Subject: Robot hand for our manipulation lab

Hello,

We study grasping with tendon-driven hands and need a right hand of roughly human size, with five digits, an opposing thumb, a wrist and a forearm that turns. We will build about twenty a year ourselves, for our own rigs and for partner groups. Students will take them apart and break them, so this has to be a cheap hand, and a worn finger must be replaceable on the bench.

Each finger must spread and bend at the knuckle separately from curling its outer joints. The wrist should bend 40° forward and back and 15° to each side, and the forearm should turn 75° each way. The hand must hold a 0.5 kg object in a power grasp, with the forearm at any angle. Each finger should press with 1 N at its tip for as long as a grasp lasts, usually under a minute. An open hand should make a fist within a second.

With the fingers straight it may stand 450 mm tall, and the palm may be 110 mm wide without the thumb. Our arms carry it, so keep it under 1 kg. Their end plates have four M4 clearance holes on a 63 mm circle, with a 4 mm dowel on the same circle, midway between two of the holes.

Our benches supply 5 V at up to 90 W and 12 V at up to 36 W. The computer has USB, and must be able to read the position, load and temperature of every drive. One switch on the forearm must cut power to all of them.

The hands work indoors, dry, at room temperature, next to people.

Regards,
The manipulation group

# The design

## What the hand has to carry

Three cases set the sizes.

- **Wrist:** 0.5 kg in the grasp, forearm near level. The load lies 105 mm from the lower wrist axle and 60 mm from the upper one.
- **Finger:** 1 N at the end of a straight index finger, 99 mm from the knuckle.
- **Forearm:** the same 0.5 kg with the wrist fully bent. It then lies 88 mm off the roll axis.

## Where nineteen motors go

Each finger needs three motors: two for the knuckle and one for the curl. The thumb needs four, the wrist two and the roll one.

| Choice | Taken | Rejected, and why |
|---|---|---|
| Digit motors | eight in the palm for the knuckles, eight in the forearm | All sixteen in the forearm: four more rows at 25 mm, two on each face, raise 400 mm to the 450 mm limit and send eight more cords through the wrist. |
| Knuckle | two cords, one each side: together they bend, against each other they spread | One motor per motion: bending keeps 0.075 × 8.2/6 × 0.74 − 0.047 = 0.03 N m, or 0.3 N at the tip. |
| Curl drum | 4.8 mm radius | 10 mm radius: 0.4 N at the index tip. |
| Wrist bend | two axles, 22.5° each way at each | One axle at 45° bends every tube through the whole angle in one place. |

## One tendon curls two joints

The tendon runs 5 mm from the middle and tip joints' pins and ends under a screw in the tip. Its tail returns as a coupling cord, over the tip's hub at 5 mm and the middle hub at 4 mm. The tip therefore bends 0.8 of the middle joint's angle, and a force on the pad tightens the cord instead of folding the finger.

The forearm servo gives 0.147 N m rated, so the drum pulls 0.147/0.0048 = 30.6 N. The conduits of the index and little fingers bend most, and I estimate that 0.44 of the pull arrives there. On an effective arm of 5 × 1.8 = 9 mm, less 27 N mm for the closed springs, that leaves about 95 N mm. At the tip's end this is 95/(58 + 0.8 × 27) = 1.2 N.

Cords only pull, so springs in the links open the joints. Their bores open to the back or flank, and a spring can be changed with the finger whole.

## Torque, axis by axis

| Axis | Needs, N m | Has at rated torque, N m |
|---|---|---|
| Forearm roll | 4.9 N × 0.088 + 0.23 for the hand = 0.66 | 0.98, direct |
| Wrist, both axles together | 1.4 level, about 1.5 at the worst tilt; about 1.6 where a part-turned forearm adds yaw on the same servo | 2 × 0.147 × 25/4.8 = 1.53, holding |
| Knuckle bend | 0.099 + 0.012 finger weight | about 0.105, plus 13.5 N × 3 mm = 0.04 from the curl tendon |
| Knuckle spread, free finger | 0.012 finger weight | 0.021, limited by the return spring |
| Middle and tip joints | 1 N × 79.6 mm = 0.08 | 0.095 (index) |
| Thumb opposition, open | 0.021 thumb weight | 30.6 N × 0.54 × 5.9 mm − 58 N mm = 0.04 |
| Thumb base, middle, tip | grip | 0.10, 0.046, 0.07 (estimates) |

Both wrist servos share bend and yaw, each working a diagonal pair of cords. Crossed ligament cords make the two axles turn alike.

Every digit joint runs on two small ball bearings. At the foot, one 40 × 52 × 7 bearing takes the arm's bending moment, about 2.6 N m with the forearm level. That is a couple of 57 N across its 46 mm ball circle, so the roll servo does little more than turn the arm.

## Tubes that push back

A tube pushes back as hard as its cord pulls. At stall that is 76 N on a 1 × 2 mm section, 76/2.36 = 32 MPa, and plain PTFE would creep and shorten. The twelve tubes from the forearm are therefore steel-coil conduit with a PTFE liner, and each of the eight to the digits ends on a shoulder. The short guides in the palm carry less and are plain PTFE.

The eight digit conduits pass between steel pins at the yaw axis, so yaw hardly changes their length. They bow outward in the yoke, which gives slack for bending. One three-wire feed crosses the wrist beside them.

## Printed in three plastics

At twenty hands a year there are 20 to 200 of each shape, in 27 shapes. Mould tools would not pay, and the group can reprint a broken link.

| Pieces | Material, process | Reason, and what it asks of the shape |
|---|---|---|
| Links, tips, knuckle blocks, wrist pieces, covers, foot, palm plate, tube clamp | PLA, filament print | cheap and stiff; links lie down so that layers run along them |
| Base flange, bearing retainer, round spools | PETG, filament print | loaded and warmed by a servo |
| Palm frame, thumb bracket | PA12, powder print | curved tube ways would trap supports |
| Forearm frame, small spools, thumb block, thumb pulley | PA12, powder print | cords would pull a filament print's layers apart |

Press-fit bearing seats, pin holes and cord mouths are drilled, reamed or milled after printing.

The main bought parts are the bus servos, 47 ball bearings, steel pins, springs, brass inserts, cord, conduit, a silicone thumb cap and the switch. Three FR4 boards carry power and bus: an adapter with USB and the supply inlets, a forearm board and a palm board.

## Building it and opening it again

1. Put springs, beads and guide pins into the links, then join each digit with its pins and bearings.
2. Screw the servos and adjusters to the forearm frame, and fit the spools to the servos. Add the base flange with the roll servo.
3. Clamp the roll bearing on the flange. Bed its outer ring in the foot with epoxy while the foot is screwed to the servo horn, so the horn sets the centre.
4. Build the wrist. Fill the palm with servos, then fit the digits, whose splay bearings press into open cradles.
5. Pass both axles, thread the cords, tension them, and close the covers.

To change a finger, release its cords and two stub screws and press out the two splay bearings.

## Against the brief

| Target | Verdict |
|---|---|
| 0.5 kg in a power grasp | Missed at the worst angles on rated torque alone: with the forearm tilted and part turned, bend and yaw load one servo together, about 1.6 N m against 1.53. Cord friction helps it to hold; to be tested. With bend alone it isn't shown to hold either: the few per cent in hand are reckoned on its mean cord arm. Lifting near level briefly takes more than rated torque, because friction then works against the servos. Before release the wrist servos must give way to a stronger pair on drums of 5.4 mm radius, rated above 1.6/(2 × 25/5.4) = 0.173 N m each; how far above has to be worked out on the least cord arm. They may cost weight and some of the last 7 W at 5 V, and a larger case lengthens the forearm, which has 50 mm to spare. |
| 1 N at each fingertip | To be tested: 1.2 N calculated at the index. Conduit friction and the stronger knuckle spring decide it. With the tendon's present arm at the knuckle, a spring that also carries the finger would leave the index only (0.094 − 0.012)/0.099 = 0.83 N with the knuckle fully bent, so that arm has to be settled first. The thumb isn't shown: straight, it needs 1 N × 107 mm = 0.107 N m at its base, besides its weight, against 0.10 from the base's own tendon. Its middle joint needs 1 N × 55 mm = 0.055 N m, against 0.046 from its own tendon when fully bent, where its spring takes most. What the tendons that cross these joints add has to be worked out. |
| Fist within 1 s | Met: 20.4 mm of cord at 46 mm/s takes 0.44 s at no-load speed |
| Wrist 40° and 15° | Met one at a time (45° and 20°). Missed together: (20 + 15) × 5.2 = 182° of servo turn, against 150° each way. The new pair must be 360° servos, whose larger drums bring this down to 35 × 25/5.4 = 162°, against 180°. |
| Forearm 75° each way | Met, 90° |
| 450 mm tall, palm 110 mm wide | Met, 400 and 95 mm |
| Under 1 kg | Estimated at 0.8 to 0.9 kg; to be weighed with the stronger wrist servos |
| Mounting plate | Met: four M4 inserts and a dowel hole on the 63 mm circle |
| 5 V, 90 W | Met with the present wrist servos: all eighteen servos stalled draw (8 × 1 + 10 × 1.2) × 5/6 = 16.7 A, 83 W. To be checked for the stronger pair, which may draw 18 − (8 × 1 + 8 × 1.2) × 5/6 = 3.3 A together. |
| 12 V, 36 W | Met: 2.7 A, 32 W |
| Readings from every drive | Met, over the servo bus and USB |
| One switch | Met: two poles cut both rails |
| Next to people | Open for pinching: at stall the wrist turns with 2 × 0.44 × 5/6 × 25/4.8 = 3.8 N m. The force on a trapped finger has to be measured there and at the digits, and the servos' torque limited or the gaps guarded to suit. |
| Grasps of up to a minute | Heat to be tested. With all servos at rated torque, the computer must watch temperature and reduce the load. |
| Spread, bend and curl separately | Met for a free finger, whose return spring gives about 25 N mm against 12 of its weight and 9 of the curl tendon; missed at full curl force: at rated pull the curl tendon also bends the knuckle, with 40 N mm against about 25 from the return spring of a straight finger. No hand should go out until that spring outdoes the tendon; its size has to be worked out for each finger, and it takes some force from the bend. At 40/25 of its present strength it leaves the index 0.105 + 0.04 − 0.6 × 0.047 = 0.117 N m, against the 0.111 needed. To carry the finger's 12 N mm as well it must have 52/25 of its strength, which leaves only 0.105 + 0.04 − 1.08 × 0.047 = 0.094 N m, so the tendon's arm at the knuckle has to be worked out together with the spring. |
| Finger replaced on the bench | Met: its cords, two screws and two bearings |
| Cheap | Not costed: servos, bearings and powder prints have to be priced for twenty hands, and the group asked what one may cost |

The weak spots are my own trade-offs. A free finger spreads with little force. The index and little fingers lose more than half their pull to friction. There are no brakes, so the hand goes limp when switched off. A held object would then fall next to people, so the palm frame has a 3 mm eye for a short tether, through the heel on the little finger's side. Its mouths are rounded after printing, to spare the cord. Eye and tether have still to be drop-tested with 0.5 kg; the tether may hinder some grasps, and an object that can't be tied must stay low over a bench, clear of people. Four bare fingertips alone hold only about 4 N, so the rated load belongs in the closed hand. The model doesn't have the changes named here yet: it still has the present wrist servos, their smaller drums, the weaker knuckle return springs and the curl tendons' present arm at the knuckle.

design.py (build123d, millimetres) builds the pieces and their assembly, and ends with product, the parts list, where each made piece names the folder of its shop programs. Its other words: bodies: what moves as one, the first standing still; joins: how the copies of a body hold; joints: a tree, each at 0 in the pose drawn; couples: gears, screws, belts and cables; springs: their two ends; cables: drawn only; order: each copy with the way it comes from, and how far; show: about six seconds of the product at work; yearly: how many are made in a year; spec: the ratings, loads, sizes and flows of such a product; drives: what moves each axis; tools: tool points with their payload. Part 1 of 4:

FILE: design.py
"""Tendon-driven right hand on its wrist and forearm: printed links, 19 bus servos, cords in lined tubes."""

import math
from bisect import bisect
from collections import defaultdict, namedtuple
from functools import cache
from itertools import accumulate

from build123d import *


ADD, CUT, TRIM = Mode.ADD, Mode.SUBTRACT, Mode.INTERSECT
SIDES = (1, -1)  # thumb side and little-finger side, or back and front
FAR = 200  # beyond any piece

# ---------------------------------------------------------------- fits and hardware
PLAY = 0.3  # between printed faces that move
POCKET = 0.25  # round a servo, a side
LEAD_IN = 0.3
TIGHT, REAMED_TIGHT, HORN_TIGHT, PIN_TIGHT = 0.05, 0.03, 0.07, 0.01  # interference of bearings, horns and pins in drilled, milled or reamed holes
SLIP, BED = 0.2, 0.3  # where a bearing meets a face that is left as printed it is clamped, or bedded in epoxy; the bed under the roll bearing
LIP, CHEEK = 0.6, 1  # shoulder behind a splay bearing; closed ring behind a finger bearing
M2_PILOT, M2_CLEAR, M2_HEAD, M2_HEAD_H, M2_SINK = 1.6, 2.2, 3.5, 1.3, 4.2
WAFER_HEAD, STUB_PILOT = (6.8, 0.8), 4.6  # the screws that clamp the splay bearings on their stubs, and the ligaments
OPEN_PILOT = 6  # in the thumb block, whose front one runs out into the tendons' slot
M3_CLEAR, M3_SINK, M3_NUT = 3.4, 6.2, 5.5
INSERT_L, M2_INSERT, M3_INSERT, M4_INSERT = 4, 3, 4, 5  # heat-set inserts: length, outside diameters
GUIDE_PIN, GUIDE_HOLE = 1.5, 1.55  # glued in
CORD, CORD_HOLE, KNOT = 0.8, 1.4, 2.6
# All tubes are 1 x 2 and pale blue. The knuckles' short guides are plain PTFE; the twelve from the forearm push back with their cord's whole pull,
# so they are conduit: a close-wound steel coil between a PTFE liner and a jacket, with its ends ground square
TUBE, TUBE_HOLE, TUBE_FLARE = 2, 2.3, 3
CONDUIT_HOLE = 2.5  # in the forearm's anchors and ears
CORD_FRICTION, DIGIT_SHARE = 0.09, 0.85  # of a cord in its liner; what the pins and eyes of a digit leave of its pull
TUBE_STOP, TUBE_MOUTH = 1.2, 1  # the shoulder that a tube's whole end face bears on, and the cord's hole in it
ADJUSTER_L, ADJUSTER_HEAD, ADJUSTER_CUP, ADJUSTER_OUT = 6, (4.6, 3.5), 2.8, 1  # M3 barrel adjusters of the wrist's cords; how far screwed out
LEAD, WIRE, HEAVY_WIRE = 1, 1.3, 1.9  # thickness of a servo's flat three-core lead (26 AWG), and of PTFE-covered wires of 20 and 16 AWG
BOARD_T = 1.6

Bearing = namedtuple("Bearing", "name bore outside wide race grams")  # race: outside of the inner ring
FINGER_BEARING = Bearing("692ZZ", 2, 6, 3, 3.2, 0.4)
SPLAY_BEARING = Bearing("MR106ZZ", 6, 10, 3, 7.2, 0.7)
THUMB_BEARING = Bearing("623ZZ", 3, 10, 4, 5.2, 1.6)
PITCH_BEARING = Bearing("693ZZ", 3, 8, 4, 4.6, 0.8)
YAW_BEARING = Bearing("6700", 10, 15, 3, 11.4, 1.4)
ROLL_BEARING = Bearing("6808ZZ", 40, 52, 7, 44, 33)

Spring = namedtuple("Spring", "piece bead d wire free coils")  # music wire; active coils, with closed ends besides
SHORT_SPRING = Spring("Short spring", "Small bead", 3, 0.3, 20, 20)  # 0.21 N/mm
MIDDLE_SPRING = Spring("Middle spring", "Small bead", 3, 0.35, 18.5, 18)  # 0.46 N/mm
LONG_SPRING = Spring("Long spring", "Large bead", 4.5, 0.5, 36, 26)  # 0.38 N/mm
BASE_SPRING = Spring("Long spring", "Large bead", 4.5, 0.65, 26.5, 19)  # the thumb's long one, 1.68 N/mm
THUMB_SPRING = Spring("Thumb spring", "Large bead", 4.5, 0.5, 23, 16)  # 0.62 N/mm
SHEAR_MODULUS = 81500
# Each digit's springs from base to tip, and their lengths with the joint on its open stop; none is stressed over 900 MPa.
# A knuckle's gives 22 to 47 N mm against 12 of the finger's weight and, in free curling, up to 9 of its tendon.
# At rated pull the tendon has 40, which this spring doesn't hold yet.
# The thumb's base has the stiffest: the further it bends, the more the three cords that cross it pull it shut.
# The thumb's middle joint has 17 N mm or more, so the tendon that crosses it bends the tip alone.
FINGER_SPRINGS = [(LONG_SPRING, 26.5), (MIDDLE_SPRING, 15), (SHORT_SPRING, 14)]
THUMB_SPRINGS = [(BASE_SPRING, 23.5), (THUMB_SPRING, 17.5), (SHORT_SPRING, 13.5)]
BEAD_L = 2
PULL_SPRING = Spring("Opposition spring", "Small bead", 5.5, 0.6, 26, 26)  # 0.43 N/mm
PULL_FIRST = 2.2  # N wound into it
PULL_LOOPS = 37  # between its loops' centres, as the thumb stands

# ---------------------------------------------------------------- servos (origin: under the ears, on the shaft)
SERVO_L, SERVO_W, SERVO_SHAFT = 23.2, 12.1, 6  # shaft: from the nearer end
SERVO_DOWN, SERVO_UP, SERVO_TOWER = 16.5, 6, 9
LONG_SERVO_DOWN = 19.5  # the forearm's tendon and wrist servos
NEAR_LEAD, FAR_LEAD = SERVO_SHAFT - 1, SERVO_SHAFT - SERVO_L + 1  # where a lead leaves the floor
EARS, EAR_T, EAR_HOLES = 32.3, 1.6, 28.5
SERVO_MID = SERVO_SHAFT - SERVO_L / 2
SPLINE, SPLINE_TOP = 3.95, 12.2
HORN_HUB, HORN_ARM, HORN_T, HORN_TOP = 6.4, 3.6, 1.4, 12.9
SPOOL_LOW = 9.5
GROOVE_Z = (SPOOL_LOW + HORN_TOP) / 2
ROUND_SPOOL, SMALL_SPOOL = 6, 4.8  # radii at the cord: knuckles; long tendons and wrist
SPOOL_RIM, SMALL_RIM, SMALL_LOW, DRUM_Z = 0.6, 1.1, 9.2, 10.8  # the small spool's drum takes two turns side by side
LONG_HORN_TOP = HORN_TOP + HORN_T  # its arms stand round the screw's head, so the small spool has a whole flange under them
ANCHOR_HOLE = 1.2  # a cord passes up through its spool's flange, and ends in a stop knot
ANCHORS = {ROUND_SPOOL: (5.2, ANCHOR_HOLE), SMALL_SPOOL: (4.5, 1)}  # that hole's radius on each spool, and its size
DEAD_WRAP = 180  # degrees of cord that stay on a small spool with the hand open
SHORT_ARM, LONG_ARM = 4.2, 5.4
HAND_STALL, HAND_RATED, HAND_SPEED = 0.226, 0.075, 600  # N m, degrees a second, at 6 V
TENDON_STALL, TENDON_RATED, TENDON_SPEED = 0.44, 0.147, 660  # under the forearm's covers
WRIST_STALL, WRIST_RATED, WRIST_SPEED = 0.44, 0.147, 660
SUPPLY_SHARE = 5 / 6  # of their stall torque and speed, on the 5 V rail
ROLL_STALL, ROLL_RATED, ROLL_SPEED = 2.9, 0.98, 270  # at 12 V
ROLL_L, ROLL_W, ROLL_H, ROLL_SHAFT = 45.2, 24.7, 32, 10.1
ROLL_HOLES = [(side * 10.25, 8.3) for side in SIDES]
ROLL_HORN, ROLL_HORN_T, ROLL_HORN_CIRCLE, ROLL_NECK = 20, 2.5, 14, 1.5

# ---------------------------------------------------------------- foot, flange and forearm
FOOT_D, FOOT_FLOOR, FOOT_H, FOOT_BOSS = 76, 2, 11, 11.6
MOUNT_CIRCLE, MOUNT_L, MOUNT_DOWEL = 63, 8, 4  # four M4 inserts and a dowel hole in the sole, on PCD 63, for a bench or an arm
RING_LOW = FOOT_H - ROLL_BEARING.wide
SPIGOT_LOW, FLANGE_LOW, ROLL_SEAT, FRAME_SCREW_SEAT, FLANGE_TOP = 6.6, 11.6, 13.6, 14.8, 17.6  # in whole layers
RETAINER_LOW, RETAINER_SEAT, RETAINER_CIRCLE = 2.6, 4.2, 32.4  # the ring that clamps the roll bearing on the flange
HORN_SEAT = ROLL_SEAT - ROLL_NECK - ROLL_HORN_T
FOREARM_H = 160  # floor to the lower wrist axle
COVER_WALL, COVER_TOP, BAND = 1.6, 158, 9.5  # the frame shows as a band between the covers
ROOF_HALF = 20.5  # the covers close under the wrist, between its tubes
FOREARM = [  # z, x from and to, y from and to, fullness behind and in front, widest line
    (FLANGE_LOW, -38, 38, -38, 38.6, (2.3, 2), 0),
    (20, -37.5, 37.5, -37, 38.6, (2.35, 2), 0),
    (33, -36, 36, -34.5, 38.6, (2.45, 2.1), 0),
    (47, -34, 34, -31, 38.6, (2.6, 2.5), 0),
    (62, -32.6, 32.6, -28, 35.5, (3.2, 3.6), 0),
    (79, -32.2, 32.2, -26.5, 31.5, (4.4, 5), 0),
    (96, -32.2, 32.2, -26.2, 30.2, (5.2, 5.2), 0),  # the front is kept square and full over the spools and their knots
    (136, -32.2, 32.2, -26.2, 29.4, (5.2, 5.2), 0),
    (150, -31.2, 31.2, -23.2, 25, (4.6, 4.6), 0),
    (COVER_TOP, -30, 30, -19.5, 19.5, (5, 5), 0),
]
DECK, RAIL, EAR_ROOM, BAR = 4, 26.1, 30.7, 2.4  # half sizes of the frame's ladder
FRONT_DECK, BACK_DECK, WRIST_DECK = 5, 7.5, 10.5  # where the ears of each tier lie; bar and rails fill the depth between
FRONT_ROWS = (132, 107, 82)
BACK_ROW, WRIST_ROW = 119.5, 94.5
OUTER_SHAFT, INNER_SHAFT = EAR_HOLES / 2 - SERVO_MID, EAR_HOLES / 2 + SERVO_MID
ANCHOR_LOW, ANCHOR_HIGH, ANCHOR_ROOT = 6.5, 13, 18.5  # tube anchors above each row: bar, root of its rib
ANCHOR_UNDER, ANCHOR_OVER, ANCHOR_STOP = 4, 2.7, 2  # the bar's depth under and over its holes; the shoulder for a conduit
OWN_LANE = OUTER_SHAFT - SMALL_SPOOL
TUBE_LANES = [(OWN_LANE, 9.4, 5.6), (OWN_LANE, 7.4), (OWN_LANE,)]  # holes in each front anchor
EAR_IN, EAR_OUT, EAR_R = 22.5, 30, 12.5  # the forearm's ears at the wrist
FRAME_SCREWS = [(sx * 30.5, sy * 4.8) for sx in SIDES for sy in SIDES]
TOP_SCREWS = [(side * 25.6, 149) for side in SIDES]
FRONT_SCREWS = [(-7.5, 42), (-16, 50)]
BACK_SCREWS = [(side * 22.5, 30) for side in SIDES]
TOP_SEAT, LOW_SEAT = 18.6, 23  # y under the covers' screw heads
POST_FACE = 21  # where the covers' lower bosses meet the flange's posts
COVER_WINDOW = [(2, 41), (19, 41), (25, 52), (25, 64), (14, 77), (3, 72)]
COVER_VENT = [(-29, 66), (-18.5, 71), (-23, 50)]
COVER_RIB = ([(-12, 22), (-3, 22), (0.5, 131), (-6.5, 131)], 0.5)  # outline, height
COVER_SLOT = (-14.5, 136, 7, 2.4)  # x, z, length, width
SWITCH_AT, SWITCH_TILT = (0, 33.4, 74), 13  # on the back cover, facing outward
SWITCH_BODY, SWITCH_BEZEL, SWITCH_PANEL = (19, 12.7, 11), (21, 15, 2), (26, 19, 2)
VENT_ROWS, VENT_SLOT, VENT_PITCH = (110, 131), (16, 2.4), 5.5
TIE_SLOTS, TIE_SLOT = [(side * 3, 41) for side in SIDES], (2, 4.4)  # for a cable tie round the three leads

# ---------------------------------------------------------------- boards
HUB_SIZE, HUB_AT = (49, 28), (0, -1.5, 61)
HUB_HOLES = [(side * 21, -10) for side in SIDES]
HUB_SOCKETS = [(x, y) for y in (10.6, 2.9) for x in (-18.4, -9.2, 0, 9.2, 18.4)]
HUB_FEED, HUB_BUS, HUB_LINK = (-11, -6), (0.8, -6), (11.5, -7)
ADAPTER_OUTLINE = [(-25.5, -12.5), (25.5, -12.5), (25.5, 5), (20, 12.5), (-20, 12.5), (-25.5, 5)]
ADAPTER_AT = (0, 17.5, 48.6)
ADAPTER_HOLES = [(side * 22.5, -0.5) for side in SIDES]
JACK_X, JACK_UP, JACK_WAY = -13, 6.5, 11.4  # 12 V: barrel jack 5.5 x 2.1
INLET_X, PORT_WIDE, PORT_UP, PORT_H = 12.6, 14, 2.1, 8.6  # 5 V: XT30, in one opening with the USB-C plug (overmould 12.35 x 6.5)
ADAPTER_LINK, ADAPTER_BUS, ADAPTER_SWITCH, ADAPTER_ROLL = (15.1, -8.7), (2, -8.3), (-7.3, -8.5), (-19, -8.5)
PALM_BOARD_SIZE, PALM_BOARD_AT = (19, 43), (-0.5, 5, 55.5)
PALM_BOARD_HOLES = [(0, side * 18) for side in SIDES]
PALM_SOCKETS = [(side * 4.6, y) for y in (-5, 0.7, 6.4, 12.1) for side in SIDES]
PALM_FEED = (0, -11.5)
SOCKET_H, FEED_SOCKET_H, LINK_SOCKET_H = 6, 9, 13

# ---------------------------------------------------------------- wrist
YAW_UP, UPPER_UP = 27, 18  # lower axle to yaw axis, yaw axis to upper axle
WRIST_PITCH, WRIST_YAW = -8, -5
PITCH_RANGE, YAW_RANGE, ROLL_RANGE = 22.5, 20, 90  # pitch: at each of its two axles
WRIST_Y, PASSAGE = 11, (11.5, 7.7)  # half depth; half sizes of the way for tubes and wires
YOKE_IN, YOKE_R, YOKE_LOW, YOKE_TOP = 16, 7, 10.5, 19
WRIST_SCREWS = [(side * 16, 15) for side in SIDES]
WRIST_COVER_HALF, WRIST_COVER_T, WRIST_DISC_T, WRIST_DISC_R = 23.7, 5, 4.2, 13
LOOP_X, LOOP_Y, LOOP_Z = 26.3, 13.5, (16, 21)  # tendon loops on the wrist covers
CROSS_OUT, CROSS_R, CROSS_HUB, CROSS_TOP = 20, 6.3, 7.5, 12
CROSS_SCREWS, CROSS_SCREW_L, CROSS_INSERT_Y = [(side * 15.3, 7.8) for side in SIDES], 20, 9.7  # right through, into inserts that show behind
PULLEY_R, PULLEY_X, PULLEY_OUT, SPARE_GROOVE = 10.5, 24.5, 28, 22  # the wrist cords lie in the outer of two grooves
LIGAMENT_R, LUG_W, LIGAMENT_X = 7, 6, 0.45
LIGAMENT_KNOT, FOREARM_CLAMP, PALM_CLAMP = 150.6, 142, 8.8  # heights of one ligament's knot and of both clamp screws
CLAMP_SEAT = (4.2, 0.3)  # a drilled recess for a turn of cord, which the screw's head squeezes to 0.55
GATE_PINS, GATE_PIN_L, GATE_PIN_IN = (1.35, 6.2), 18, 1.6  # steel pins that gather the ligaments and the tubes at the yaw axis
GATE_X, GATE_Y, TUBE_BOW = sum(GATE_PINS) / 2, (-3.2, -0.9, 1.4, 3.7), (0.6, 6.4, 13)  # each tube between the pins, and where it bows out in the yoke
LOWER_AXLE, UPPER_AXLE = (25.5, 55), (37.5, 70)  # x under the head, length
PITCH_ARM, YAW_ARM = 25, 25  # the wrist cords' mean moment arms; pitch: over both axles

# ---------------------------------------------------------------- palm (origin: middle of the upper axle)
PALM_Y, PALM_EDGE = 14, 6
PALM_OUTLINE = [(-46, -PULLEY_R), (46, -PULLEY_R), (48.5, 22), (48.5, 68), (24, 73), (22, 81), (-24, 81), (-26, 76), (-46.5, 76)]
THENAR = [(29, -21, 5, -13, 7, 2.6), (36, -21, 6, -13, 8, 2.6), (42, -17, 6, -10, 8, 2.6), (47, -9, 4, -4, 6, 2.6)]
THENAR_RELIEF = (-4, -8.5, 20)  # its inner edge is bevelled for the wrist cover's loop: from this z down, from this y forward, at this angle
BANKS = {1: (27, 21.2, 15), -1: (-29.5, 21.2, 10)}  # lower servos' middle (x, z) and the tilt of each bank
LAYER = 7.3  # each layer of servos from the middle plane
BOX_H = SERVO_DOWN + SERVO_UP
EAR_H = SERVO_DOWN - BOX_H / 2  # from a case's middle to its ears
SPOOL_H = EAR_H + GROOVE_Z
PALM_WINDOWS = [[(4, 44), (11, 42.5), (21, 64), (18, 69), (4, 69)], [(-6, 44), (-12, 42), (-24, 60), (-25, 69), (-6, 69)]]
PLATE_T, HEEL_T = 2.4, 4.6
PLATE_OUTLINE = [(-5, 67), (6.4, 67), (5.6, 40), (3.3, 20), (-7, 18.5), (-12, 14), (-15, 4), (-45.5, 4), (-45.5, 36), (-35, 34), (-27.5, 29.5), (-18, 29), (-9.5, 34), (-6.2, 44)]
PLATE_SCREWS = [(-1.5, 63.5), (-3.5, 29.5)]
CLAMP_SIZE, CLAMP_SCREW = (-6.5, 6, 67.3, 77), (-1.4, 72)
BRACKET_SCREWS = [(-6.6, 9.9), (-0.5, 4.6)]
BRACKET_FOOT = [(-13.5, 2), (9, 2), (9, 8.5), (-1, 9.5), (-3, 15), (-6.5, 15), (-11, 13)]
BRACKET_FOOT_T = 4
TETHER_EYE = (-35, -6.2, 3)  # x, z and width of a hole through the heel, between the axle's nut and the rounded corner

# ---------------------------------------------------------------- digits (each link: origin on its own joint, z along it, -y the pad)
Joint = namedtuple("Joint", "bearing span hub groove sweep")  # width over the bearings, hub radius, radius of a cord in its groove, range
KNUCKLE = Joint(FINGER_BEARING, 16, 4.6, 5.2, 90)
MIDDLE_JOINT = Joint(FINGER_BEARING, 14, 4.6, 4, 100)
WIDE_TIP_JOINT = Joint(FINGER_BEARING, 16, 4.6, 4, 80)
SLIM_TIP_JOINT = Joint(FINGER_BEARING, 14, 4.6, 4, 80)
THUMB_JOINT = Joint(THUMB_BEARING, 20, 7, 5, 80)
THUMB_TIP_JOINT = Joint(FINGER_BEARING, 18, 4.6, 4, 80)
SEAT_OPEN, SLOT = 120, 2.2  # degrees of each bearing that show; the cords' slot
SPLAY_Y, CRADLE_R, SHOULDER, HOUSING = 11, 6.8, -4, (10, -13, -16)  # housing: half width, front, root
FLEX_Y, FLEX_Z, BLOCK_R, BLOCK_HUB = -3, 8, 5, 5.5
BLOCK_CORD_Y, BLOCK_KNOT_Z = 4.4, -2
GUIDE_X, GUIDE_Y = 7.4, -10.3  # where the knuckle cords leave the palm
PALM_PIN_X, PALM_PIN_Z, PALM_PIN_L = 2, -8.5, 24
# A finger's tendon rides on top of both hubs. Its tail comes back from the tip's screw as the coupling cord: over the back of the tip's hub, across the
# middle link, through a groove on the pad side of its hub, to the first link's pin. So the tip can bend no more than the middle joint pays out.
CURL_ARM = MIDDLE_JOINT.hub + CORD / 2
TIP_SHARE = MIDDLE_JOINT.groove / CURL_ARM  # tip joint per middle joint
TENDON_X, COUPLING_X, TIP_SPRING_X, FIRST_SLOT = -0.9, (1, 1.9), -1.5, 3  # lanes at the middle joint and at the tip's; the spring lies beside them
GROOVE_ENDS, COUPLING_NOTCH = (38, 170, 318), 5.5  # bearings of a hub's grooves: pad side, under it, behind; where the coupling cord comes out
TUNNEL_Y, GUIDE_PIN_Y, GUIDE_PIN_BACK = -2.4, -3.7, 12
PAD_START, SCOOP_Y = 11.5, -2.6
HOOD_SPRING_Y, HOOD_SPRING_Z, LINK_SPRING_Y, THUMB_SPRING_Y = 7, 4.5, 2, 1.3
SPRING_SLANT, THUMB_SPRING_SLANT = 20, 17  # the middle joints' springs go in through the flank
SPRING_MOUTH, THUMB_SPRING_MOUTH = 16.5, 19.5  # from their seats to where their bores open
TIP_SCREW_Z, TIP_SCREW_Y = 12, 3.4
SPLAY_RANGE, OVERSTRETCH, OPPOSE_RANGE, THUMB_BASE_RANGE = 20, 15, 45, 60
KNUCKLE_ARM, SPLAY_ARM = 8.2, 6.8  # mean moment arms
THUMB_ARMS, THUMB_OPEN_ARMS = (10, 13.5, 6, CURL_ARM), (5.9, 8.3, THUMB_JOINT.groove, CURL_ARM)  # mean, and least: with the joint open
HOOD_ARM, CROSSING_ARM = 6, 3  # of the knuckle's return cord; of a long tendon where it crosses the knuckle
OPPOSE_BACK_ARM = 1.7  # on which the opposition cord holds the thumb's base open

Link = namedtuple("Link", "piece length near far rows")  # rows: z, pad, back, width at the pad, width at the back; a tip's: z, x from and to, pad, back, fullness
FIRST = Link("First link", 41, KNUCKLE, MIDDLE_JOINT, [(-6, -6.5, 12.5, 15, 21.5), (3, -6.5, 12.5, 15, 21.5), (9, -6.5, 12, 15, 20.6), (14, -6.5, 11.4, 14.8, 17.6), (19, -6.5, 10.6, 14.4, 16.4), (28, -6.3, 8.8, 13.8, 15.8), (37, -6, 7.2, 14, 15.2), (47, -6, 6.6, 14, 14.6)])
LONG_MIDDLE = Link("Long middle link", 31, MIDDLE_JOINT, WIDE_TIP_JOINT, [(-6, -6, 6.6, 14, 14), (6, -6.2, 6.6, 15.4, 15.6), (16, -6.2, 6.6, 16, 17), (26, -6, 6.4, 16.2, 17.6), (37, -6, 5.6, 16.2, 17.6)])
SHORT_MIDDLE = Link("Short middle link", 28, MIDDLE_JOINT, SLIM_TIP_JOINT, [(-6, -6, 6.6, 14, 14), (5, -6.2, 6.6, 14.4, 15.2), (14, -6.2, 6.6, 14.4, 16.4), (24, -6, 6.4, 14.2, 17), (34, -6, 5.6, 14.2, 17)])
THUMB_FIRST = Link("Thumb first link", 52, KNUCKLE, THUMB_JOINT, [(-6, -9, 12.5, 15, 20), (4, -9, 12.5, 15.5, 20), (16, -9, 11.5, 16, 19), (30, -9, 9.6, 17.5, 18), (45, -9, 8.6, 20, 20), (60, -9, 8.6, 20, 20)])
THUMB_MIDDLE = Link("Thumb middle link", 28, THUMB_JOINT, THUMB_TIP_JOINT, [(-8, -8.5, 8.2, 20, 20), (6, -8.5, 8.2, 20.5, 20), (19, -7.5, 7.4, 20, 19.5), (34, -6, 6, 18.2, 18.2)])
LONG_TIP = Link("Long tip", 27, WIDE_TIP_JOINT, None, [(-6, -8, 8, -5.5, 6, 6), (6, -8.7, 8.7, -6.4, 6, 6), (15, -9, 9, -6.3, 5.6, 5), (21, -8.9, 8.9, -5.2, 5.2, 4.6), (27, -8.2, 8.2, -3.4, 5.2, 4)])
SHORT_TIP = Link("Short tip", 23, SLIM_TIP_JOINT, None, [(-6, -7, 7, -5.5, 6, 6), (5, -7.7, 7.7, -6.3, 6, 6), (12, -8, 8, -6.2, 5.6, 5), (17, -7.9, 7.9, -5.2, 5.2, 4.6), (23, -7.3, 7.3, -3.4, 5.2, 4)])
THUMB_TIP = Link("Thumb tip", 27, THUMB_TIP_JOINT, None, [(-6, -9, 9, -6, 6, 5), (6, -11, 11, -8, 6, 4), (14, -11.2, 11.2, -8.4, 6, 3.4), (27, -9.4, 9.4, -6.6, 6, 2.8)])
TIP_EDGE = 3.6
THUMB_BAND, THUMB_SCOOP_Y, THUMB_CORD_X, THUMB_CORD_Y = 34, -4, 5, -6.2
TIP_CORD_X, TIP_CORD_R, TIP_CORD_SLOT = 2.7, 2.7, 1.4  # the thumb's tip tendon crosses the middle joint close to its pin
THUMB_TUNNEL_Y, THUMB_SLOT = -1.2, (12, 26)  # the long tendons keep close to the base axis as far as the slot
THUMB_SCOOP_Z, THUMB_BRIDGE = 5, 5  # where the scoop begins; width of the bridge that both long tendons bear on when the base is bent
THUMB_BACK_SLOTS = ((26, 3), (33, LONG_SPRING.d + PLAY))  # from where, and how wide: the spring's bore opens to the back without a feather edge
OPPOSE_EYE = ((9.6, 4, 5), (4.8, -4.6, 10.4))  # from the flank, beside the base axis, to the scoop
RETURN_ARM, RETURN_KNOT = 9, 45  # the return cord lies on a D-shaped pulley under the bracket: its radius, and the bearing of its knot
THUMB_PULLEY_Y, THUMB_PULLEY_FLAT, STUB_FLATS = (11.4, 14.6), -5, 4.2  # its faces and its straight side
THUMB_FAN = [(1.5, -0.4), (4.5, -2), (4.5, -6)]  # the thumb block's slot opens from the opposition axis, so no tendon pulls it sideways
SPRING_POST, POST_STEM, POST_CAP = (40.3, -18, 58.7), 3, 4.2  # the opposition spring hooks on it
RETURN_WAY = ((32.8, -17.6, 7), (32.4, -17, -3.8), (30.8, -22.6, -3.8))  # its cord turns in a liner through the ball of the thumb
CAP_ROWS = [(-25, -12.2, 12.2, -10.4, 10, 4.6), (-12, -12.6, 12.6, -10, 9.6, 4.2), (0, -13.4, 13.4, -10, 9, 3.4), (8, -14, 14, -10.2, 8.4, 3), (15, -13.4, 13.4, -10, 8, 2.8), (28.4, -12, 12, -9, 7.6, 2.6)]
CAP_EDGE, CAP_MOUTH, CAP_GRIP, CAP_WALL = 7.4, (-25, -19), 9, 0.6  # its mouth behind and at the pad; where it closes on the tip; its skirt

Digit = namedtuple("Digit", "name seat pose links")  # seat in the palm; pose: splay, base, middle, tip
THUMB_AT, THUMB_LEAN, THUMB_TURN = (11, -31, 3), (-8, -20), -28
INDEX = Digit("index", Pos(35, 0, 77) * Rot(0, 13, 0), (5.5, -14, 0, 0), (FIRST, LONG_MIDDLE, LONG_TIP))
MIDDLE = Digit("middle", Pos(11, 0, 88) * Rot(0, 5, 0), (3.5, -3, 0, 0), (FIRST, LONG_MIDDLE, LONG_TIP))
RING = Digit("ring", Pos(-13, 0, 88), (4, -1, 10, 8), (FIRST, SHORT_MIDDLE, SHORT_TIP))
LITTLE = Digit("little", Pos(-35, 0, 80) * Rot(0, -7, 0), (-5, -3, 10, 8), (FIRST, SHORT_MIDDLE, SHORT_TIP))
THUMB = Digit("thumb", Pos(THUMB_AT) * Rot(*THUMB_LEAN, 0) * Rot(90, 0, 180) * Rot(0, THUMB_TURN, 0), (12, -13, 18, 0), (THUMB_FIRST, THUMB_MIDDLE, THUMB_TIP))
FINGERS = [INDEX, MIDDLE, RING, LITTLE]

LOWER = Pos(0, 0, FOREARM_H) * Rot(WRIST_PITCH, 0, 0)
CROSS = LOWER * Pos(0, 0, YAW_UP) * Rot(0, WRIST_YAW, 0)
PALM = CROSS * Pos(0, 0, UPPER_UP) * Rot(WRIST_PITCH, 0, 0)
HERE = Location()
X, Y, Z = Vector(1, 0, 0), Vector(0, 1, 0), Vector(0, 0, 1)


# ================================================================ modelling helpers
def spot(frame, *point):
    return (frame * Pos(*point)).position


def way(frame, direction):
    return spot(frame, direction) - frame.position


def facing(at, direction, x_dir=None):
    return Location(Plane(at, x_dir=x_dir, z_dir=direction))


def block(xs, ys, zs, mode=ADD, at=HERE):
    with Locations(at * Pos(min(xs), min(ys), min(zs))):
        Box(abs(xs[1] - xs[0]), abs(ys[1] - ys[0]), abs(zs[1] - zs[0]), align=Align.MIN, mode=mode)


def peg(a, b, d, mode=ADD, at=HERE):
    run = Vector(b) - Vector(a)
    with Locations(at * facing(a, run)):
        Cylinder(d / 2, run.length, align=(Align.CENTER, Align.CENTER, Align.MIN), mode=mode)


def hole(a, b, d, at=HERE):
    peg(a, b, d, CUT, at)


def lead_in(mouth, inward, d, at=HERE):
    with Locations(at * facing(Vector(mouth) - Vector(inward) * LEAD_IN, inward)):
        Cone(d / 2 + 2 * LEAD_IN, d / 2 - LEAD_IN, 3 * LEAD_IN, align=(Align.CENTER, Align.CENTER, Align.MIN), mode=CUT)


def outline(points, radius=0):
    with BuildSketch(mode=Mode.PRIVATE) as sketch:
        Polygon(*points, align=None)
        if radius:
            fillet(sketch.vertices(), radius)
    return sketch.sketch


def slab(sketch, axis, span, mode=ADD, at=HERE):
    """Extrudes a sketch between two stations of an axis: (y, z) along X, (x, z) along Y, (x, y) along Z."""
    plane = {"x": Plane.YZ, "y": Plane.XZ, "z": Plane.XY}[axis]
    along = {"x": X, "y": Y, "z": Z}[axis]
    extrude(at * Pos(along * min(span)) * plane.location * sketch, amount=abs(span[1] - span[0]), dir=way(at, along), mode=mode)


def bearing_of(angle, radius):
    """(y, z) at an angle from a link's direction toward its pad."""
    return -radius * math.sin(math.radians(angle)), radius * math.cos(math.radians(angle))


def fan(start, end, radius=30):
    return [(0, 0), *(bearing_of(start + (end - start) * k / 6, radius) for k in range(7))]


def bent(*points, most=25):
    """A tube's or wire's line through corners, each rounded as widely as its two legs allow."""
    points = [Vector(p) for p in points]
    legs = [b - a for a, b in zip(points, points[1:])]
    slopes = [0, *(math.tan(math.radians(a.get_angle(b)) / 2) for a, b in zip(legs, legs[1:])), 0]
    room = [(leg.length - 0.2) / max(a + b, 1e-6) for leg, a, b in zip(legs, slopes, slopes[1:])]
    edges, last = [], points[0]
    for k, corner in enumerate(points[1:-1]):
        if slopes[k + 1] > 0.004:
            reach = min(room[k], room[k + 1], most) * slopes[k + 1]
            start, end = corner - legs[k].normalized() * reach, corner + legs[k + 1].normalized() * reach
            edges += [Edge.make_line(last, start), Edge.make_tangent_arc(start, legs[k], end)]
            last = end
    return [*edges, Edge.make_line(last, points[-1])]


def cord_clamp(at):
    """Pilot hole and recess for a screw that clamps a turn of cord; z points out of the face."""
    d, deep = CLAMP_SEAT
    hole((0, 0, 0), (0, 0, -deep), d, at)
    with Locations(at * facing((0, 0, -deep), -Z)):
        Cone(d / 2, 0, d / 2 * math.tan(math.radians(20)), align=(Align.CENTER, Align.CENTER, Align.MIN), mode=CUT)
    hole((0, 0, 0), (0, 0, -6.6), M2_PILOT, at)


def channel(line, d):
    path = Wire(line)
    sweep(Plane(line[0] @ 0, z_dir=line[0] % 0) * Face(Wire.make_circle(d / 2)), path, mode=CUT)


def short_of(line, back=2 * TUBE_STOP):
    """A tube's line, which stops on a shoulder before the cord's mouth."""
    *rest, last = line
    return [*rest, last.trim(0, 1 - back / last.length)] if last.length > back + 0.1 else short_of(rest, max(back - last.length, 0.1))


def tube_mouth(line):
    """The cord's hole through the shoulder, from inside the tube's way outward."""
    last = short_of(line)[-1]
    return last @ 1 - last % 1 * 0.5, line[-1] @ 1


def stopped_channel(line):
    tube = short_of(line)
    channel(tube, TUBE_HOLE)
    hole(*tube_mouth(line), TUBE_MOUTH)


def tapered(rows, radius=1.8):
    """A link's skin: rounded trapezoids, blended along z."""
    return Solid.make_loft([(Pos(0, 0, z) * outline([(-a / 2, pad), (a / 2, pad), (b / 2, back), (-b / 2, back)], radius)).face().outer_wire() for z, pad, back, a, b in rows])


def section(x, y0, y1, z0, z1, n, mid):
    """The outline across X at x: y0 to y1 wide at height mid, z0 to z1 high. n: 2 an ellipse, 6 nearly square; (above, below)."""
    y, half, edges = (y0 + y1) / 2, (y1 - y0) / 2, []
    for high, power in zip((z1 - mid, z0 - mid), n):
        turns = [k * math.pi / 400 for k in range(401)]
        rise = [abs(math.sin(t)) ** (2 / power) if 0 < k < 400 else 0 for k, t in enumerate(turns)]
        fine = [Vector(x, y + half * math.copysign(abs(math.cos(t)) ** (2 / power), math.cos(t)), mid + high * r) for t, r in zip(turns, rise)]
        run = [0, *accumulate((b - a).length for a, b in zip(fine, fine[1:]))]
        spots = [(bisect(run, s := run[-1] * k / 12) - 1, s) for k in range(1, 12)]
        points = [fine[0], *(fine[i] + (fine[i + 1] - fine[i]) * ((s - run[i]) / (run[i + 1] - run[i])) for i, s in spots), fine[-1]]
        ways = [Vector(0, 0, turn * high).normalized() * (run[-1] / 12) for turn in SIDES]
        edges.append(Edge.make_spline(points, ways, parameters=list(range(13)), scale=False))
    return Wire(edges)


def even(rows, count=20):
    """Rows at even steps, on curves that pass through the given ones and never overshoot them."""
    flat = [(*r[:5], *r[5], r[6]) for r in rows]
    steps = [math.hypot(b[0] - a[0], max(abs(v - u) for u, v in zip(a[1:5], b[1:5]))) for a, b in zip(flat, flat[1:])]
    rates = [[(v - u) / h for u, v in zip(a, b)] for a, b, h in zip(flat, flat[1:], steps)]
    slopes = [rates[0], *([2 * p * q / (p + q) if p * q > 0 else 0 for p, q in zip(a, b)] for a, b in zip(rates, rates[1:])), rates[-1]]
    out = []
    for i in range(count):
        s, k = i * sum(steps) / (count - 1), 0
        while k < len(steps) - 1 and s > steps[k]:
            s, k = s - steps[k], k + 1
        t, h = s / steps[k], steps[k]
        r = [(1 + 2 * t) * (1 - t) ** 2 * a + t * (1 - t) ** 2 * h * p + t * t * (3 - 2 * t) * b + t * t * (t - 1) * h * q for a, b, p, q in zip(flat[k], flat[k + 1], slopes[k], slopes[k + 1])]
        out.append((*r[:5], (r[5], r[6]), r[7]))
    return out


UPRIGHT = Plane((0, 0, 0), x_dir=Z, z_dir=Y)


def flowing(rows, wall=0, edge=0, at=UPRIGHT):
    """A smooth solid through rows. wall: the room inside it (negative: a skin over it); edge: the radius that closes its far end."""
    rows = [(*r[:5], r[5] if isinstance(r[5], tuple) else (r[5], r[5]), r[6] if len(r) > 6 else (r[3] + r[4]) / 2) for r in rows]
    rows = [(x, y0 + wall, y1 - wall, z0 + wall, z1 - wall, n, mid) for x, y0, y1, z0, z1, n, mid in rows]
    if wall > 0:
        rows = [(rows[0][0] - 1, *rows[0][1:]), *rows[1:-1], (rows[-1][0] + 1, *rows[-1][1:])]
    if edge:
        last, before, radius = rows.pop(), rows[-1], edge - wall
        for turn in range(0, 85, 12):  # the sides go on tapering through the round
            x, shrink = last[0] - edge + radius * math.sin(math.radians(turn)), radius * (1 - math.cos(math.radians(turn)))
            share = (x - before[0]) / (last[0] - before[0])
            y0, y1, z0, z1, above, below, mid = (a + (b - a) * share for a, b in zip(*((*r[1:5], *r[5], r[6]) for r in (before, last))))
            rows.append((x, y0 + shrink, y1 - shrink, z0 + shrink, z1 - shrink, (above, below), mid))
    return Solid.make_loft([at * section(*r) for r in even(rows, 28 if edge else 20)])


# ================================================================ bought parts
@cache
def make_inner_ring(bearing):
    with BuildPart() as ring:
        peg((0, 0, 0), (0, 0, bearing.wide), bearing.race)
        hole((0, 0, 0), (0, 0, bearing.wide), bearing.bore)
    return ring.part


@cache
def make_outer_ring(bearing):
    """With its balls, and its shields sunk below the faces."""
    with BuildPart() as ring:
        peg((0, 0, 0), (0, 0, bearing.wide), bearing.outside)
        chamfer(ring.edges().filter_by(GeomType.CIRCLE), 0.15)
        hole((0, 0, 0), (0, 0, bearing.wide), bearing.race + 0.1)
        for z in (0, bearing.wide - 0.3):
            hole((0, 0, z), (0, 0, z + 0.3), bearing.outside - 0.36 * (bearing.outside - bearing.bore))
    return ring.part


@cache
def make_pin(d, length):
    with BuildPart() as pin:
        peg((0, 0, 0), (0, 0, length), d)
        chamfer(pin.edges().filter_by(GeomType.CIRCLE), d / 10)
    return pin.part


@cache
def make_pan_screw(length, head=M2_HEAD, head_h=M2_HEAD_H):
    with BuildPart() as screw:
        peg((0, 0, 0), (0, 0, head_h), head)
        fillet(screw.edges().group_by(Axis.Z)[-1], head_h / 2)
        for turn in (0, 90):
            block((-1.1, 1.1), (-0.25, 0.25), (head_h / 3, head_h), CUT, Rot(0, 0, turn))
        peg((0, 0, -length), (0, 0, 0), 2)
        chamfer(screw.edges().group_by(Axis.Z)[0], 0.24)
    return screw.part


@cache
def make_cap_screw(length):
    with BuildPart() as screw:
        peg((0, 0, -length), (0, 0, 0), 3)
        peg((0, 0, 0), (0, 0, 3), 5.5)
        chamfer(screw.edges().group_by(Axis.Z)[0] + screw.edges().group_by(Axis.Z)[-1], 0.3)
        slab(hexagon(2.5), "z", (1.35, 3), CUT)
    return screw.part


@cache
def make_countersunk_screw(length):
    with BuildPart() as screw:
        with BuildSketch(Plane.XZ):
            Polygon((0, 0), (0, -length), (1.2, -length), (1.5, 0.3 - length), (1.5, -1.86), (3.36, 0), align=None)
        revolve(axis=Axis.Z)
        slab(hexagon(2), "z", (-1.1, 0), CUT)
    return screw.part


def hexagon(flats):
    with BuildSketch(mode=Mode.PRIVATE) as sketch:
        RegularPolygon(flats / 2, 6, major_radius=False)
    return sketch.sketch


@cache
def make_lock_nut():
    with BuildPart() as nut:
        slab(hexagon(M3_NUT), "z", (0, 2.4))
        with Locations((0, 0, 3.2)):
            Cone(2.6, 2.2, 1.6)
        hole((0, 0, 0), (0, 0, 4), 3)
    return nut.part


@cache
def make_insert(d, length=INSERT_L):
    with BuildPart() as insert:
        peg((0, 0, -length), (0, 0, 0), d + 1)
        hole((0, 0, -length), (0, 0, 0), d)
    return insert.part


@cache
def make_spring(spring, length):
    with BuildPart() as coil:
        peg((0, 0, 0), (0, 0, length), spring.d)
        hole((0, 0, 0), (0, 0, length), spring.d - 2 * spring.wire)
    return coil.part


@cache
def make_pull_spring():
    """As it is stretched, from the centre of one loop along z to that of the other."""
    d, wire = PULL_SPRING.d, PULL_SPRING.wire
    low, high = d / 2 - wire, PULL_LOOPS - d / 2 + wire
    pitch = (high - low - wire) / (PULL_SPRING.coils - 1)
    with BuildPart() as coil:
        with BuildSketch(Plane.XZ):  # its coils as rings on a thin sleeve
            with Locations((d / 2 - wire, low)):
                Rectangle(wire / 3, high - low, align=Align.MIN)
            with Locations(*[(d / 2 - wire, low + k * pitch) for k in range(PULL_SPRING.coils)]):
                Rectangle(wire, wire, align=Align.MIN)
        revolve(axis=Axis.Z)
        for z, end in ((0, low), (PULL_LOOPS, high - wire)):
            block((wire / 2 - d / 2, d / 2 - wire / 2), (-wire / 2, wire / 2), (end, end + wire))
            peg((0, -wire / 2, z), (0, wire / 2, z), d)
            hole((0, -wire / 2, z), (0, wire / 2, z), d - 2 * wire - 0.1)
    return coil.part


@cache
def make_bead(d):
    with BuildPart() as bead:
        peg((0, 0, 0), (0, 0, BEAD_L), d)
        hole((0, 0, 0), (0, 0, BEAD_L), TUBE_MOUTH)
    return bead.part


@cache
def make_adjuster():
    head, high = ADJUSTER_HEAD
    with BuildPart() as adjuster:
        peg((0, 0, -ADJUSTER_L), (0, 0, 0), 3)
        peg((0, 0, 0), (0, 0, high), head)  # knurled
        chamfer(adjuster.edges().group_by(Axis.Z)[0] + adjuster.edges().group_by(Axis.Z)[-1], LEAD_IN)
        hole((0, 0, high - ADJUSTER_CUP), (0, 0, high), TUBE + 0.1)
        hole((0, 0, -ADJUSTER_L), (0, 0, high), TUBE_MOUTH)
    return adjuster.part


def lead_exit(down, lead=NEAR_LEAD):
    return Vector(lead, 0, 1 - down)


@cache
def make_servo_case(down, lead=NEAR_LEAD):
    with BuildPart() as case:
        with BuildSketch(Plane.XY.offset(-down)):
            with Locations((SERVO_MID, 0)):
                RectangleRounded(SERVO_L, SERVO_W, 0.6)
        extrude(amount=down + SERVO_UP)
        for z in (4 - down, -2.5):  # seams between floor, middle and gear lid
            with BuildSketch(Plane.XY.offset(z)):
                with Locations((SERVO_MID, 0)):
                    Rectangle(SERVO_L + 1, SERVO_W + 1)
                    Rectangle(SERVO_L - 0.6, SERVO_W - 0.6, mode=CUT)
            extrude(amount=0.25, mode=CUT)
        with BuildSketch():
            with Locations((SERVO_MID, 0)):
                Rectangle(EARS, SERVO_W)
                with GridLocations(EAR_HOLES, 0, 2, 1):
                    Circle(M2_CLEAR / 2, mode=CUT)
        extrude(amount=EAR_T)
        peg((0, 0, SERVO_UP), (0, 0, SERVO_TOWER), 11.4)
        peg((-6.2, 0, SERVO_UP), (-6.2, 0, SERVO_TOWER), 5.4)
        hole((0, 0, SERVO_TOWER - 2), (0, 0, SERVO_TOWER), SPLINE + 0.1)
        block((lead - 1, lead + 1), (-1.9, 1.9), (-down, 2 - down), CUT)
    return case.part


@cache
def make_servo_shaft():
    with BuildPart() as shaft:
        peg((0, 0, SERVO_TOWER - 2), (0, 0, SPLINE_TOP), SPLINE)  # 20-tooth spline
        hole((0, 0, SPLINE_TOP - 4.5), (0, 0, SPLINE_TOP), 2)
    return shaft.part


def horn_arms(reach, grow=0):
    """A cross horn with its arms cut short."""
    with BuildSketch(mode=Mode.PRIVATE) as arms:
        for turn in (0, 90):
            Rectangle(2 * (reach + grow), HORN_ARM + 2 * grow, rotation=turn)
    return arms.sketch


@cache
def make_horn(reach, top=HORN_TOP):
    with BuildPart() as horn:
        peg((0, 0, SPOOL_LOW), (0, 0, top), HORN_HUB)
        slab(horn_arms(reach), "z", (top - HORN_T, top))
        hole((0, 0, SPOOL_LOW), (0, 0, SPLINE_TOP), SPLINE)
        hole((0, 0, SPLINE_TOP), (0, 0, HORN_TOP), M2_CLEAR)
        if top > HORN_TOP:
            hole((0, 0, HORN_TOP), (0, 0, top), M2_HEAD + 2 * SLIP)
    return horn.part


@cache
def make_roll_servo_case():
    """Stands on its output face, z = 0."""
    with BuildPart() as case:
        with BuildSketch():
            with Locations((0, ROLL_L / 2 - ROLL_SHAFT)):
                RectangleRounded(ROLL_W, ROLL_L, 2.4)
        extrude(amount=ROLL_H)
        hole((0, 0, 0), (0, 0, 3), 6.1)
        for x, y in ROLL_HOLES:
            hole((x, y, 0), (x, y, 6), M2_PILOT)
    return case.part


@cache
def make_roll_servo_horn():
    with BuildPart() as horn:
        peg((0, 0, -ROLL_NECK), (0, 0, 3), 6)
        peg((0, 0, -ROLL_NECK - ROLL_HORN_T), (0, 0, -ROLL_NECK), ROLL_HORN)
        with Locations((0, 0, -ROLL_NECK)):
            with PolarLocations(ROLL_HORN_CIRCLE / 2, 4):
                Hole(1.5, ROLL_HORN_T)
    return horn.part


@cache
def make_switch():
    with BuildPart() as switch:
        long, wide, deep = SWITCH_BODY
        block((-long / 2, long / 2), (-wide / 2, wide / 2), (-deep, 0))
        with BuildSketch():
            RectangleRounded(*SWITCH_BEZEL[:2], 1)
        extrude(amount=SWITCH_BEZEL[2])
        slab(outline([(-8, 2), (8, 2), (8, 5), (0, 3.2), (-8, 2.8)]), "y", (-5, 5))  # the rocker
        for side in SIDES:  # spring catches
            slab(outline([(side * long / 2, -2.1), (side * (long / 2 + 0.6), -2.1), (side * long / 2, -7)]), "y", (-2.5, 2.5))
        with Locations((0, 0, -deep - 2.5)):
            with GridLocations(7, 6.5, 2, 2):
                Box(0.8, 3.6, 5)
    return switch.part


@cache
def make_thumb_cap():
    """A soft cap: thick and tight on the tip, with a thin skirt that lies loose over the middle link and folds with the joint."""
    back, pad = CAP_MOUTH
    with BuildPart(mode=Mode.PRIVATE) as room:
        add(flowing(CAP_ROWS, CAP_WALL))
        block((-FAR, FAR), (-FAR, FAR), (CAP_GRIP, FAR), CUT)
    with BuildPart() as cap:
        add(flowing(CAP_ROWS, edge=CAP_EDGE))
        slab(outline([(15, back - 2), (0, back + 1), (-12, pad + 1), (-12, back - 2)]), "x", (-FAR, FAR), CUT)
        add(room.part, mode=CUT)
        add(tip_skin(THUMB_TIP), mode=CUT)
    return cap.part

# ================================================================ spools
def anchor_holes(radius):
    """One for each way of winding, between the horn's arms."""
    return [spot(Rot(0, 0, turn), ANCHORS[radius][0], 0, 0) for turn in (45, 225)]


def spool(profile, radius, groove, reach, top=HORN_TOP):
    with BuildPart() as part:
        with BuildSketch(Plane.XZ):
            Polygon(*profile, (0, top), align=None)
        revolve(axis=Axis.Z)
        slab(horn_arms(reach, 0.1), "z", (top - HORN_T, top), CUT)
        hole((0, 0, 0), (0, 0, top), HORN_HUB - HORN_TIGHT)
        for at in anchor_holes(radius):
            hole(at + Z * (groove - CORD / 2), at + Z * top, ANCHORS[radius][1])
            if top > HORN_TOP:  # the knot lies down on the flange, between two arms
                block((0, math.copysign(FAR, at.X)), (0, math.copysign(FAR, at.Y)), (HORN_TOP, top), CUT)
    return part.part


@cache
def make_round_spool():
    root, rim = ROUND_SPOOL - CORD / 2, ROUND_SPOOL + SPOOL_RIM
    return spool([(0, SPOOL_LOW), (rim, SPOOL_LOW), (rim, GROOVE_Z - 1.1), (root, GROOVE_Z - 0.1), (root, GROOVE_Z + 0.1), (rim, GROOVE_Z + 1.1), (rim, HORN_TOP)], ROUND_SPOOL, GROOVE_Z, SHORT_ARM)


@cache
def make_small_spool():
    """Both flanges are whole rings. The upper one holds the cord's knot, and carries two dogs that stand between the horn's arms."""
    root, rim, low, high = SMALL_SPOOL - CORD / 2, SMALL_SPOOL + SMALL_RIM, DRUM_Z - CORD, DRUM_Z + CORD
    profile = [(0, SMALL_LOW), (rim, SMALL_LOW), (rim, low), (root, low), (root, high), (rim, high), (rim, LONG_HORN_TOP - LEAD_IN), (rim - LEAD_IN, LONG_HORN_TOP)]
    return spool(profile, SMALL_SPOOL, DRUM_Z, rim, LONG_HORN_TOP)


# ================================================================ fingers and thumb
def gap(joint):
    """Half the room between a fork's cheeks."""
    return joint.span / 2 - joint.bearing.wide - CHEEK


def bearing_seats(joint, window, at=HERE):
    """Each seat is open over the window, and hangs on a closed ring."""
    for side in SIDES:
        slab(outline(fan(window, window + SEAT_OPEN, joint.hub + 0.3)), "x", (side * (gap(joint) + CHEEK), side * 15), CUT, at)
        hole((side * (gap(joint) + CHEEK), 0, 0), (side * 15, 0, 0), joint.bearing.outside - TIGHT, at)
        lead_in((side * joint.span / 2, 0, 0), -side * X, joint.bearing.outside, at)
        hole((side * joint.span / 2, 0, 0), (side * 15, 0, 0), joint.bearing.outside + 2 * LEAD_IN, at)
    hole((-15, 0, 0), (15, 0, 0), joint.bearing.outside - 1.2, at)


def pin_hole(joint, at=HERE, tight=PIN_TIGHT):
    hole((-15, 0, 0), (15, 0, 0), joint.bearing.bore - tight, at)
    for side in SIDES:
        lead_in((side * (gap(joint) - PLAY), 0, 0), -side * X, joint.bearing.bore, at)


def fork_end(link):
    """The far end: two cheeks whose seats are open toward the pad, and a shoulder behind against overextension."""
    joint, at = link.far, Pos(0, 0, link.length)
    closed = 90 + joint.sweep / 2 + 1
    with BuildSketch(mode=Mode.PRIVATE) as swing:
        Polygon(*fan(-92, closed), align=None)
        Circle(joint.hub, mode=CUT)
    slab(swing.sketch, "x", (-15, 15), CUT, at)
    hole((-gap(joint), 0, 0), (gap(joint), 0, 0), 2 * (joint.hub + PLAY), at)
    bearing_seats(joint, closed - SEAT_OPEN, at)


def hub_groove(joint, start, end, radius, xs):
    with BuildSketch(mode=Mode.PRIVATE) as groove:
        Polygon(*fan(start, end), align=None)
        Circle(joint.hub + 1.2, mode=TRIM)
        Circle(radius - CORD / 2, mode=CUT)
    slab(groove.sketch, "x", xs, CUT)


def tongue_end(link):
    """The near end: a hub on the joint's pin, grooved behind for the return cord."""
    joint = link.near
    with BuildSketch(mode=Mode.PRIVATE) as swing:
        Polygon(*fan(90 - joint.sweep / 2, 272), align=None)
        Circle(joint.hub, mode=CUT)
    slab(swing.sketch, "x", (-15, 15), CUT)
    for side in SIDES:
        hole((side * (gap(joint) - PLAY), 0, 0), (side * 15, 0, 0), 2 * (joint.hub + PLAY))
    pad, under, back = GROOVE_ENDS
    hub_groove(joint, pad if link is THUMB_MIDDLE else under, back, joint.groove, (-SLOT / 2, SLOT / 2))
    pin_hole(joint)


def guide_pin(link):
    """Place and length of the steel pin that holds the long tendon in, before the far joint."""
    length = 12 if link.far.span < 16 else link.far.span - 2
    return facing((-length / 2, GUIDE_PIN_Y, link.length - GUIDE_PIN_BACK), X), length


def tendon_slot(link, wide):
    z = link.length - GUIDE_PIN_BACK
    block((-wide / 2, wide / 2), (-15, TUNNEL_Y + 1), (z - 2.4, link.length), CUT)
    hole((-15, GUIDE_PIN_Y, z), (15, GUIDE_PIN_Y, z), GUIDE_HOLE)


HOOD_SEAT = facing((0, HOOD_SPRING_Y, HOOD_SPRING_Z), Z)


def far_spring(link):
    return THUMB_SPRING if link is THUMB_FIRST else MIDDLE_SPRING if link is FIRST else SHORT_SPRING


def spring_seat(link):
    """Where the far joint's spring sits; z points along the spring, toward the bore's mouth in the link's flank or back."""
    z = link.length - link.far.hub - 2.2
    if link.near is KNUCKLE:
        y, slant = (THUMB_SPRING_Y, THUMB_SPRING_SLANT) if link is THUMB_FIRST else (LINK_SPRING_Y, SPRING_SLANT)
        return Pos(0, y, z) * Rot(0, 180 + slant, 0)
    return facing((0 if link is THUMB_MIDDLE else TIP_SPRING_X, LINK_SPRING_Y, z), (0, link.near.hub + 2 - LINK_SPRING_Y, -z))


def spring_bore(link):
    seat = spring_seat(link)
    hole((0, 0, 0), (0, 0, seat.position.Z + 1), far_spring(link).d + PLAY, seat)
    if link.near is KNUCKLE:  # no feather edge at the flank
        half = (far_spring(link).d + PLAY) / 2
        block((0, 10), (-half, half), (THUMB_SPRING_MOUTH if link is THUMB_FIRST else SPRING_MOUTH, seat.position.Z - 6), CUT, seat)
    hole(spot(seat, 0, 0, 1), spot(seat, 0, 0, -0.6), CORD_HOLE)
    hole(seat.position, return_mouth(link), CORD_HOLE)


def return_mouth(link):
    """Where the far joint's return cord meets its groove."""
    return Vector(spring_seat(link).position.X / 3, link.far.groove, link.length - 1)


def return_hole(link):
    """From the hub's groove to the flank, where the near joint's return cord is drawn up to its preload and knotted."""
    return Vector(0, *bearing_of(-50, link.near.groove)), Vector(link.near.span / 2 + 5, 0.6, 3 * link.near.hub + 1.5)


def tunnel(link, x=0, radius=None):
    """A tendon's way through a middle link, from the hub to the guide pin."""
    return Vector(x, *bearing_of(45, (radius or link.near.groove) + 0.3)), Vector(x, TUNNEL_Y, link.length - GUIDE_PIN_BACK)


def coupling_way(link):
    """The coupling cord's hole across a finger's middle link, from the groove of its hub to the back of the tip's."""
    return Vector(COUPLING_X[0], *bearing_of(GROOVE_ENDS[0], link.near.groove)), Vector(COUPLING_X[1], *bearing_of(-105, CURL_ARM)) + Z * link.length


def eye(a, b, d):
    """A cord's way between two faces, run out beyond both."""
    beyond = (Vector(b) - Vector(a)).normalized() * 1.5
    hole(Vector(a) - beyond, Vector(b) + beyond, d)


def first_link(link):
    with BuildPart() as part:
        add(tapered(link.rows))
        fork_end(link)
        with BuildSketch(mode=Mode.PRIVATE) as swing:  # the knuckle end: a fork under a hood
            Polygon(*fan(45, 281), align=None)
            Polygon((SCOOP_Y, 0), (SCOOP_Y, PAD_START - 2), (-12, PAD_START + 3), (-12, 0), align=None)
            Circle(KNUCKLE.hub, mode=CUT)
        slab(swing.sketch, "x", (-15, 15), CUT)
        hole((-gap(KNUCKLE), 0, 0), (gap(KNUCKLE), 0, 0), 2 * (BLOCK_HUB + PLAY))
        bearing_seats(KNUCKLE, 45)
        hole((0, 0, 0), (0, 0, link.length), LONG_SPRING.d + PLAY, HOOD_SEAT)  # it runs out as a slot in the back
        hole((0, 0, -HOOD_SPRING_Z), (0, 0, 1), CORD_HOLE, HOOD_SEAT)
        spring_bore(link)
        if link is THUMB_FIRST:  # its cords lie open as far as a band
            slab(outline([(THUMB_SCOOP_Y, THUMB_SCOOP_Z), (THUMB_SCOOP_Y, THUMB_BAND), (-12, THUMB_BAND + 2), (-12, THUMB_SCOOP_Z)]), "x", (-15, 15), CUT)
            block((-THUMB_BRIDGE / 2, THUMB_BRIDGE / 2), (THUMB_SCOOP_Y, SCOOP_Y), (THUMB_SCOOP_Z + PLAY, THUMB_SLOT[0]))
            for x in (0, TIP_CORD_X, THUMB_CORD_X, -THUMB_CORD_X):
                hole((x, THUMB_CORD_Y, THUMB_BAND - 1), (x, THUMB_CORD_Y, link.length), CORD_HOLE)
            hole((0, THUMB_TUNNEL_Y, 4), (0, THUMB_TUNNEL_Y, THUMB_SLOT[0] + 1), SLOT - 0.2)
            slab(outline([(THUMB_TUNNEL_Y + 1.2, THUMB_SLOT[0]), (THUMB_TUNNEL_Y + 1.2, THUMB_SLOT[0] + 3), (THUMB_SCOOP_Y - 0.5, THUMB_SLOT[1]), (THUMB_SCOOP_Y - 0.5, THUMB_SLOT[0])]), "x", (-2, 2), CUT)
            eye(*OPPOSE_EYE, CORD_HOLE)
            for z, wide in THUMB_BACK_SLOTS:
                block((-wide / 2, wide / 2), (HOOD_SPRING_Y, 15), (z, link.length), CUT)
        else:
            hole((0, TUNNEL_Y, 4), (0, TUNNEL_Y, link.length), SLOT - 0.2)
            tendon_slot(link, FIRST_SLOT)
            for side in SIDES:  # the knuckle cords' ends
                hole((side * 5.4, -4.4, PAD_START - 3), (side * 5.4, -2, 19), CORD_HOLE)
                hole((side * 4.6, -2, 19), (side * 12, -2, 19), KNOT)
    return part.part


def middle_link(link):
    with BuildPart() as part:
        add(tapered(link.rows))
        tongue_end(link)
        fork_end(link)
        spring_bore(link)
        tendon_slot(link, 2 * TIP_CORD_X + TIP_CORD_SLOT if link is THUMB_MIDDLE else 4)
        inner, outer = return_hole(link)
        hole(inner, outer, CORD_HOLE)
        hole((inner + outer) / 2, outer, KNOT)
        pad, under, _ = GROOVE_ENDS
        if link is THUMB_MIDDLE:  # a deep groove for the tip's tendon
            hole(*tunnel(link), SLOT - 0.2)
            hub_groove(link.near, pad, 180, TIP_CORD_R, (TIP_CORD_X - TIP_CORD_SLOT / 2, TIP_CORD_X + TIP_CORD_SLOT / 2))
            hole(*tunnel(link, TIP_CORD_X, TIP_CORD_R), CORD_HOLE - 0.2)
        else:
            (near, far), half = COUPLING_X, CORD_HOLE / 2
            eye(*tunnel(link, TENDON_X, CURL_ARM), CORD_HOLE + 0.2)
            hub_groove(link.near, pad, under - 45, link.near.groove, (near - half - 0.05, near + half + 0.05))
            eye(*coupling_way(link), CORD_HOLE)
            block((far - half - 0.3, far + half + 0.1), (LINK_SPRING_Y + 1, 15), (link.length - COUPLING_NOTCH, link.length + 1), CUT)
    return part.part


def tip_skin(link):
    return flowing(link.rows, edge=TIP_EDGE + 1.5 * (link is THUMB_TIP))
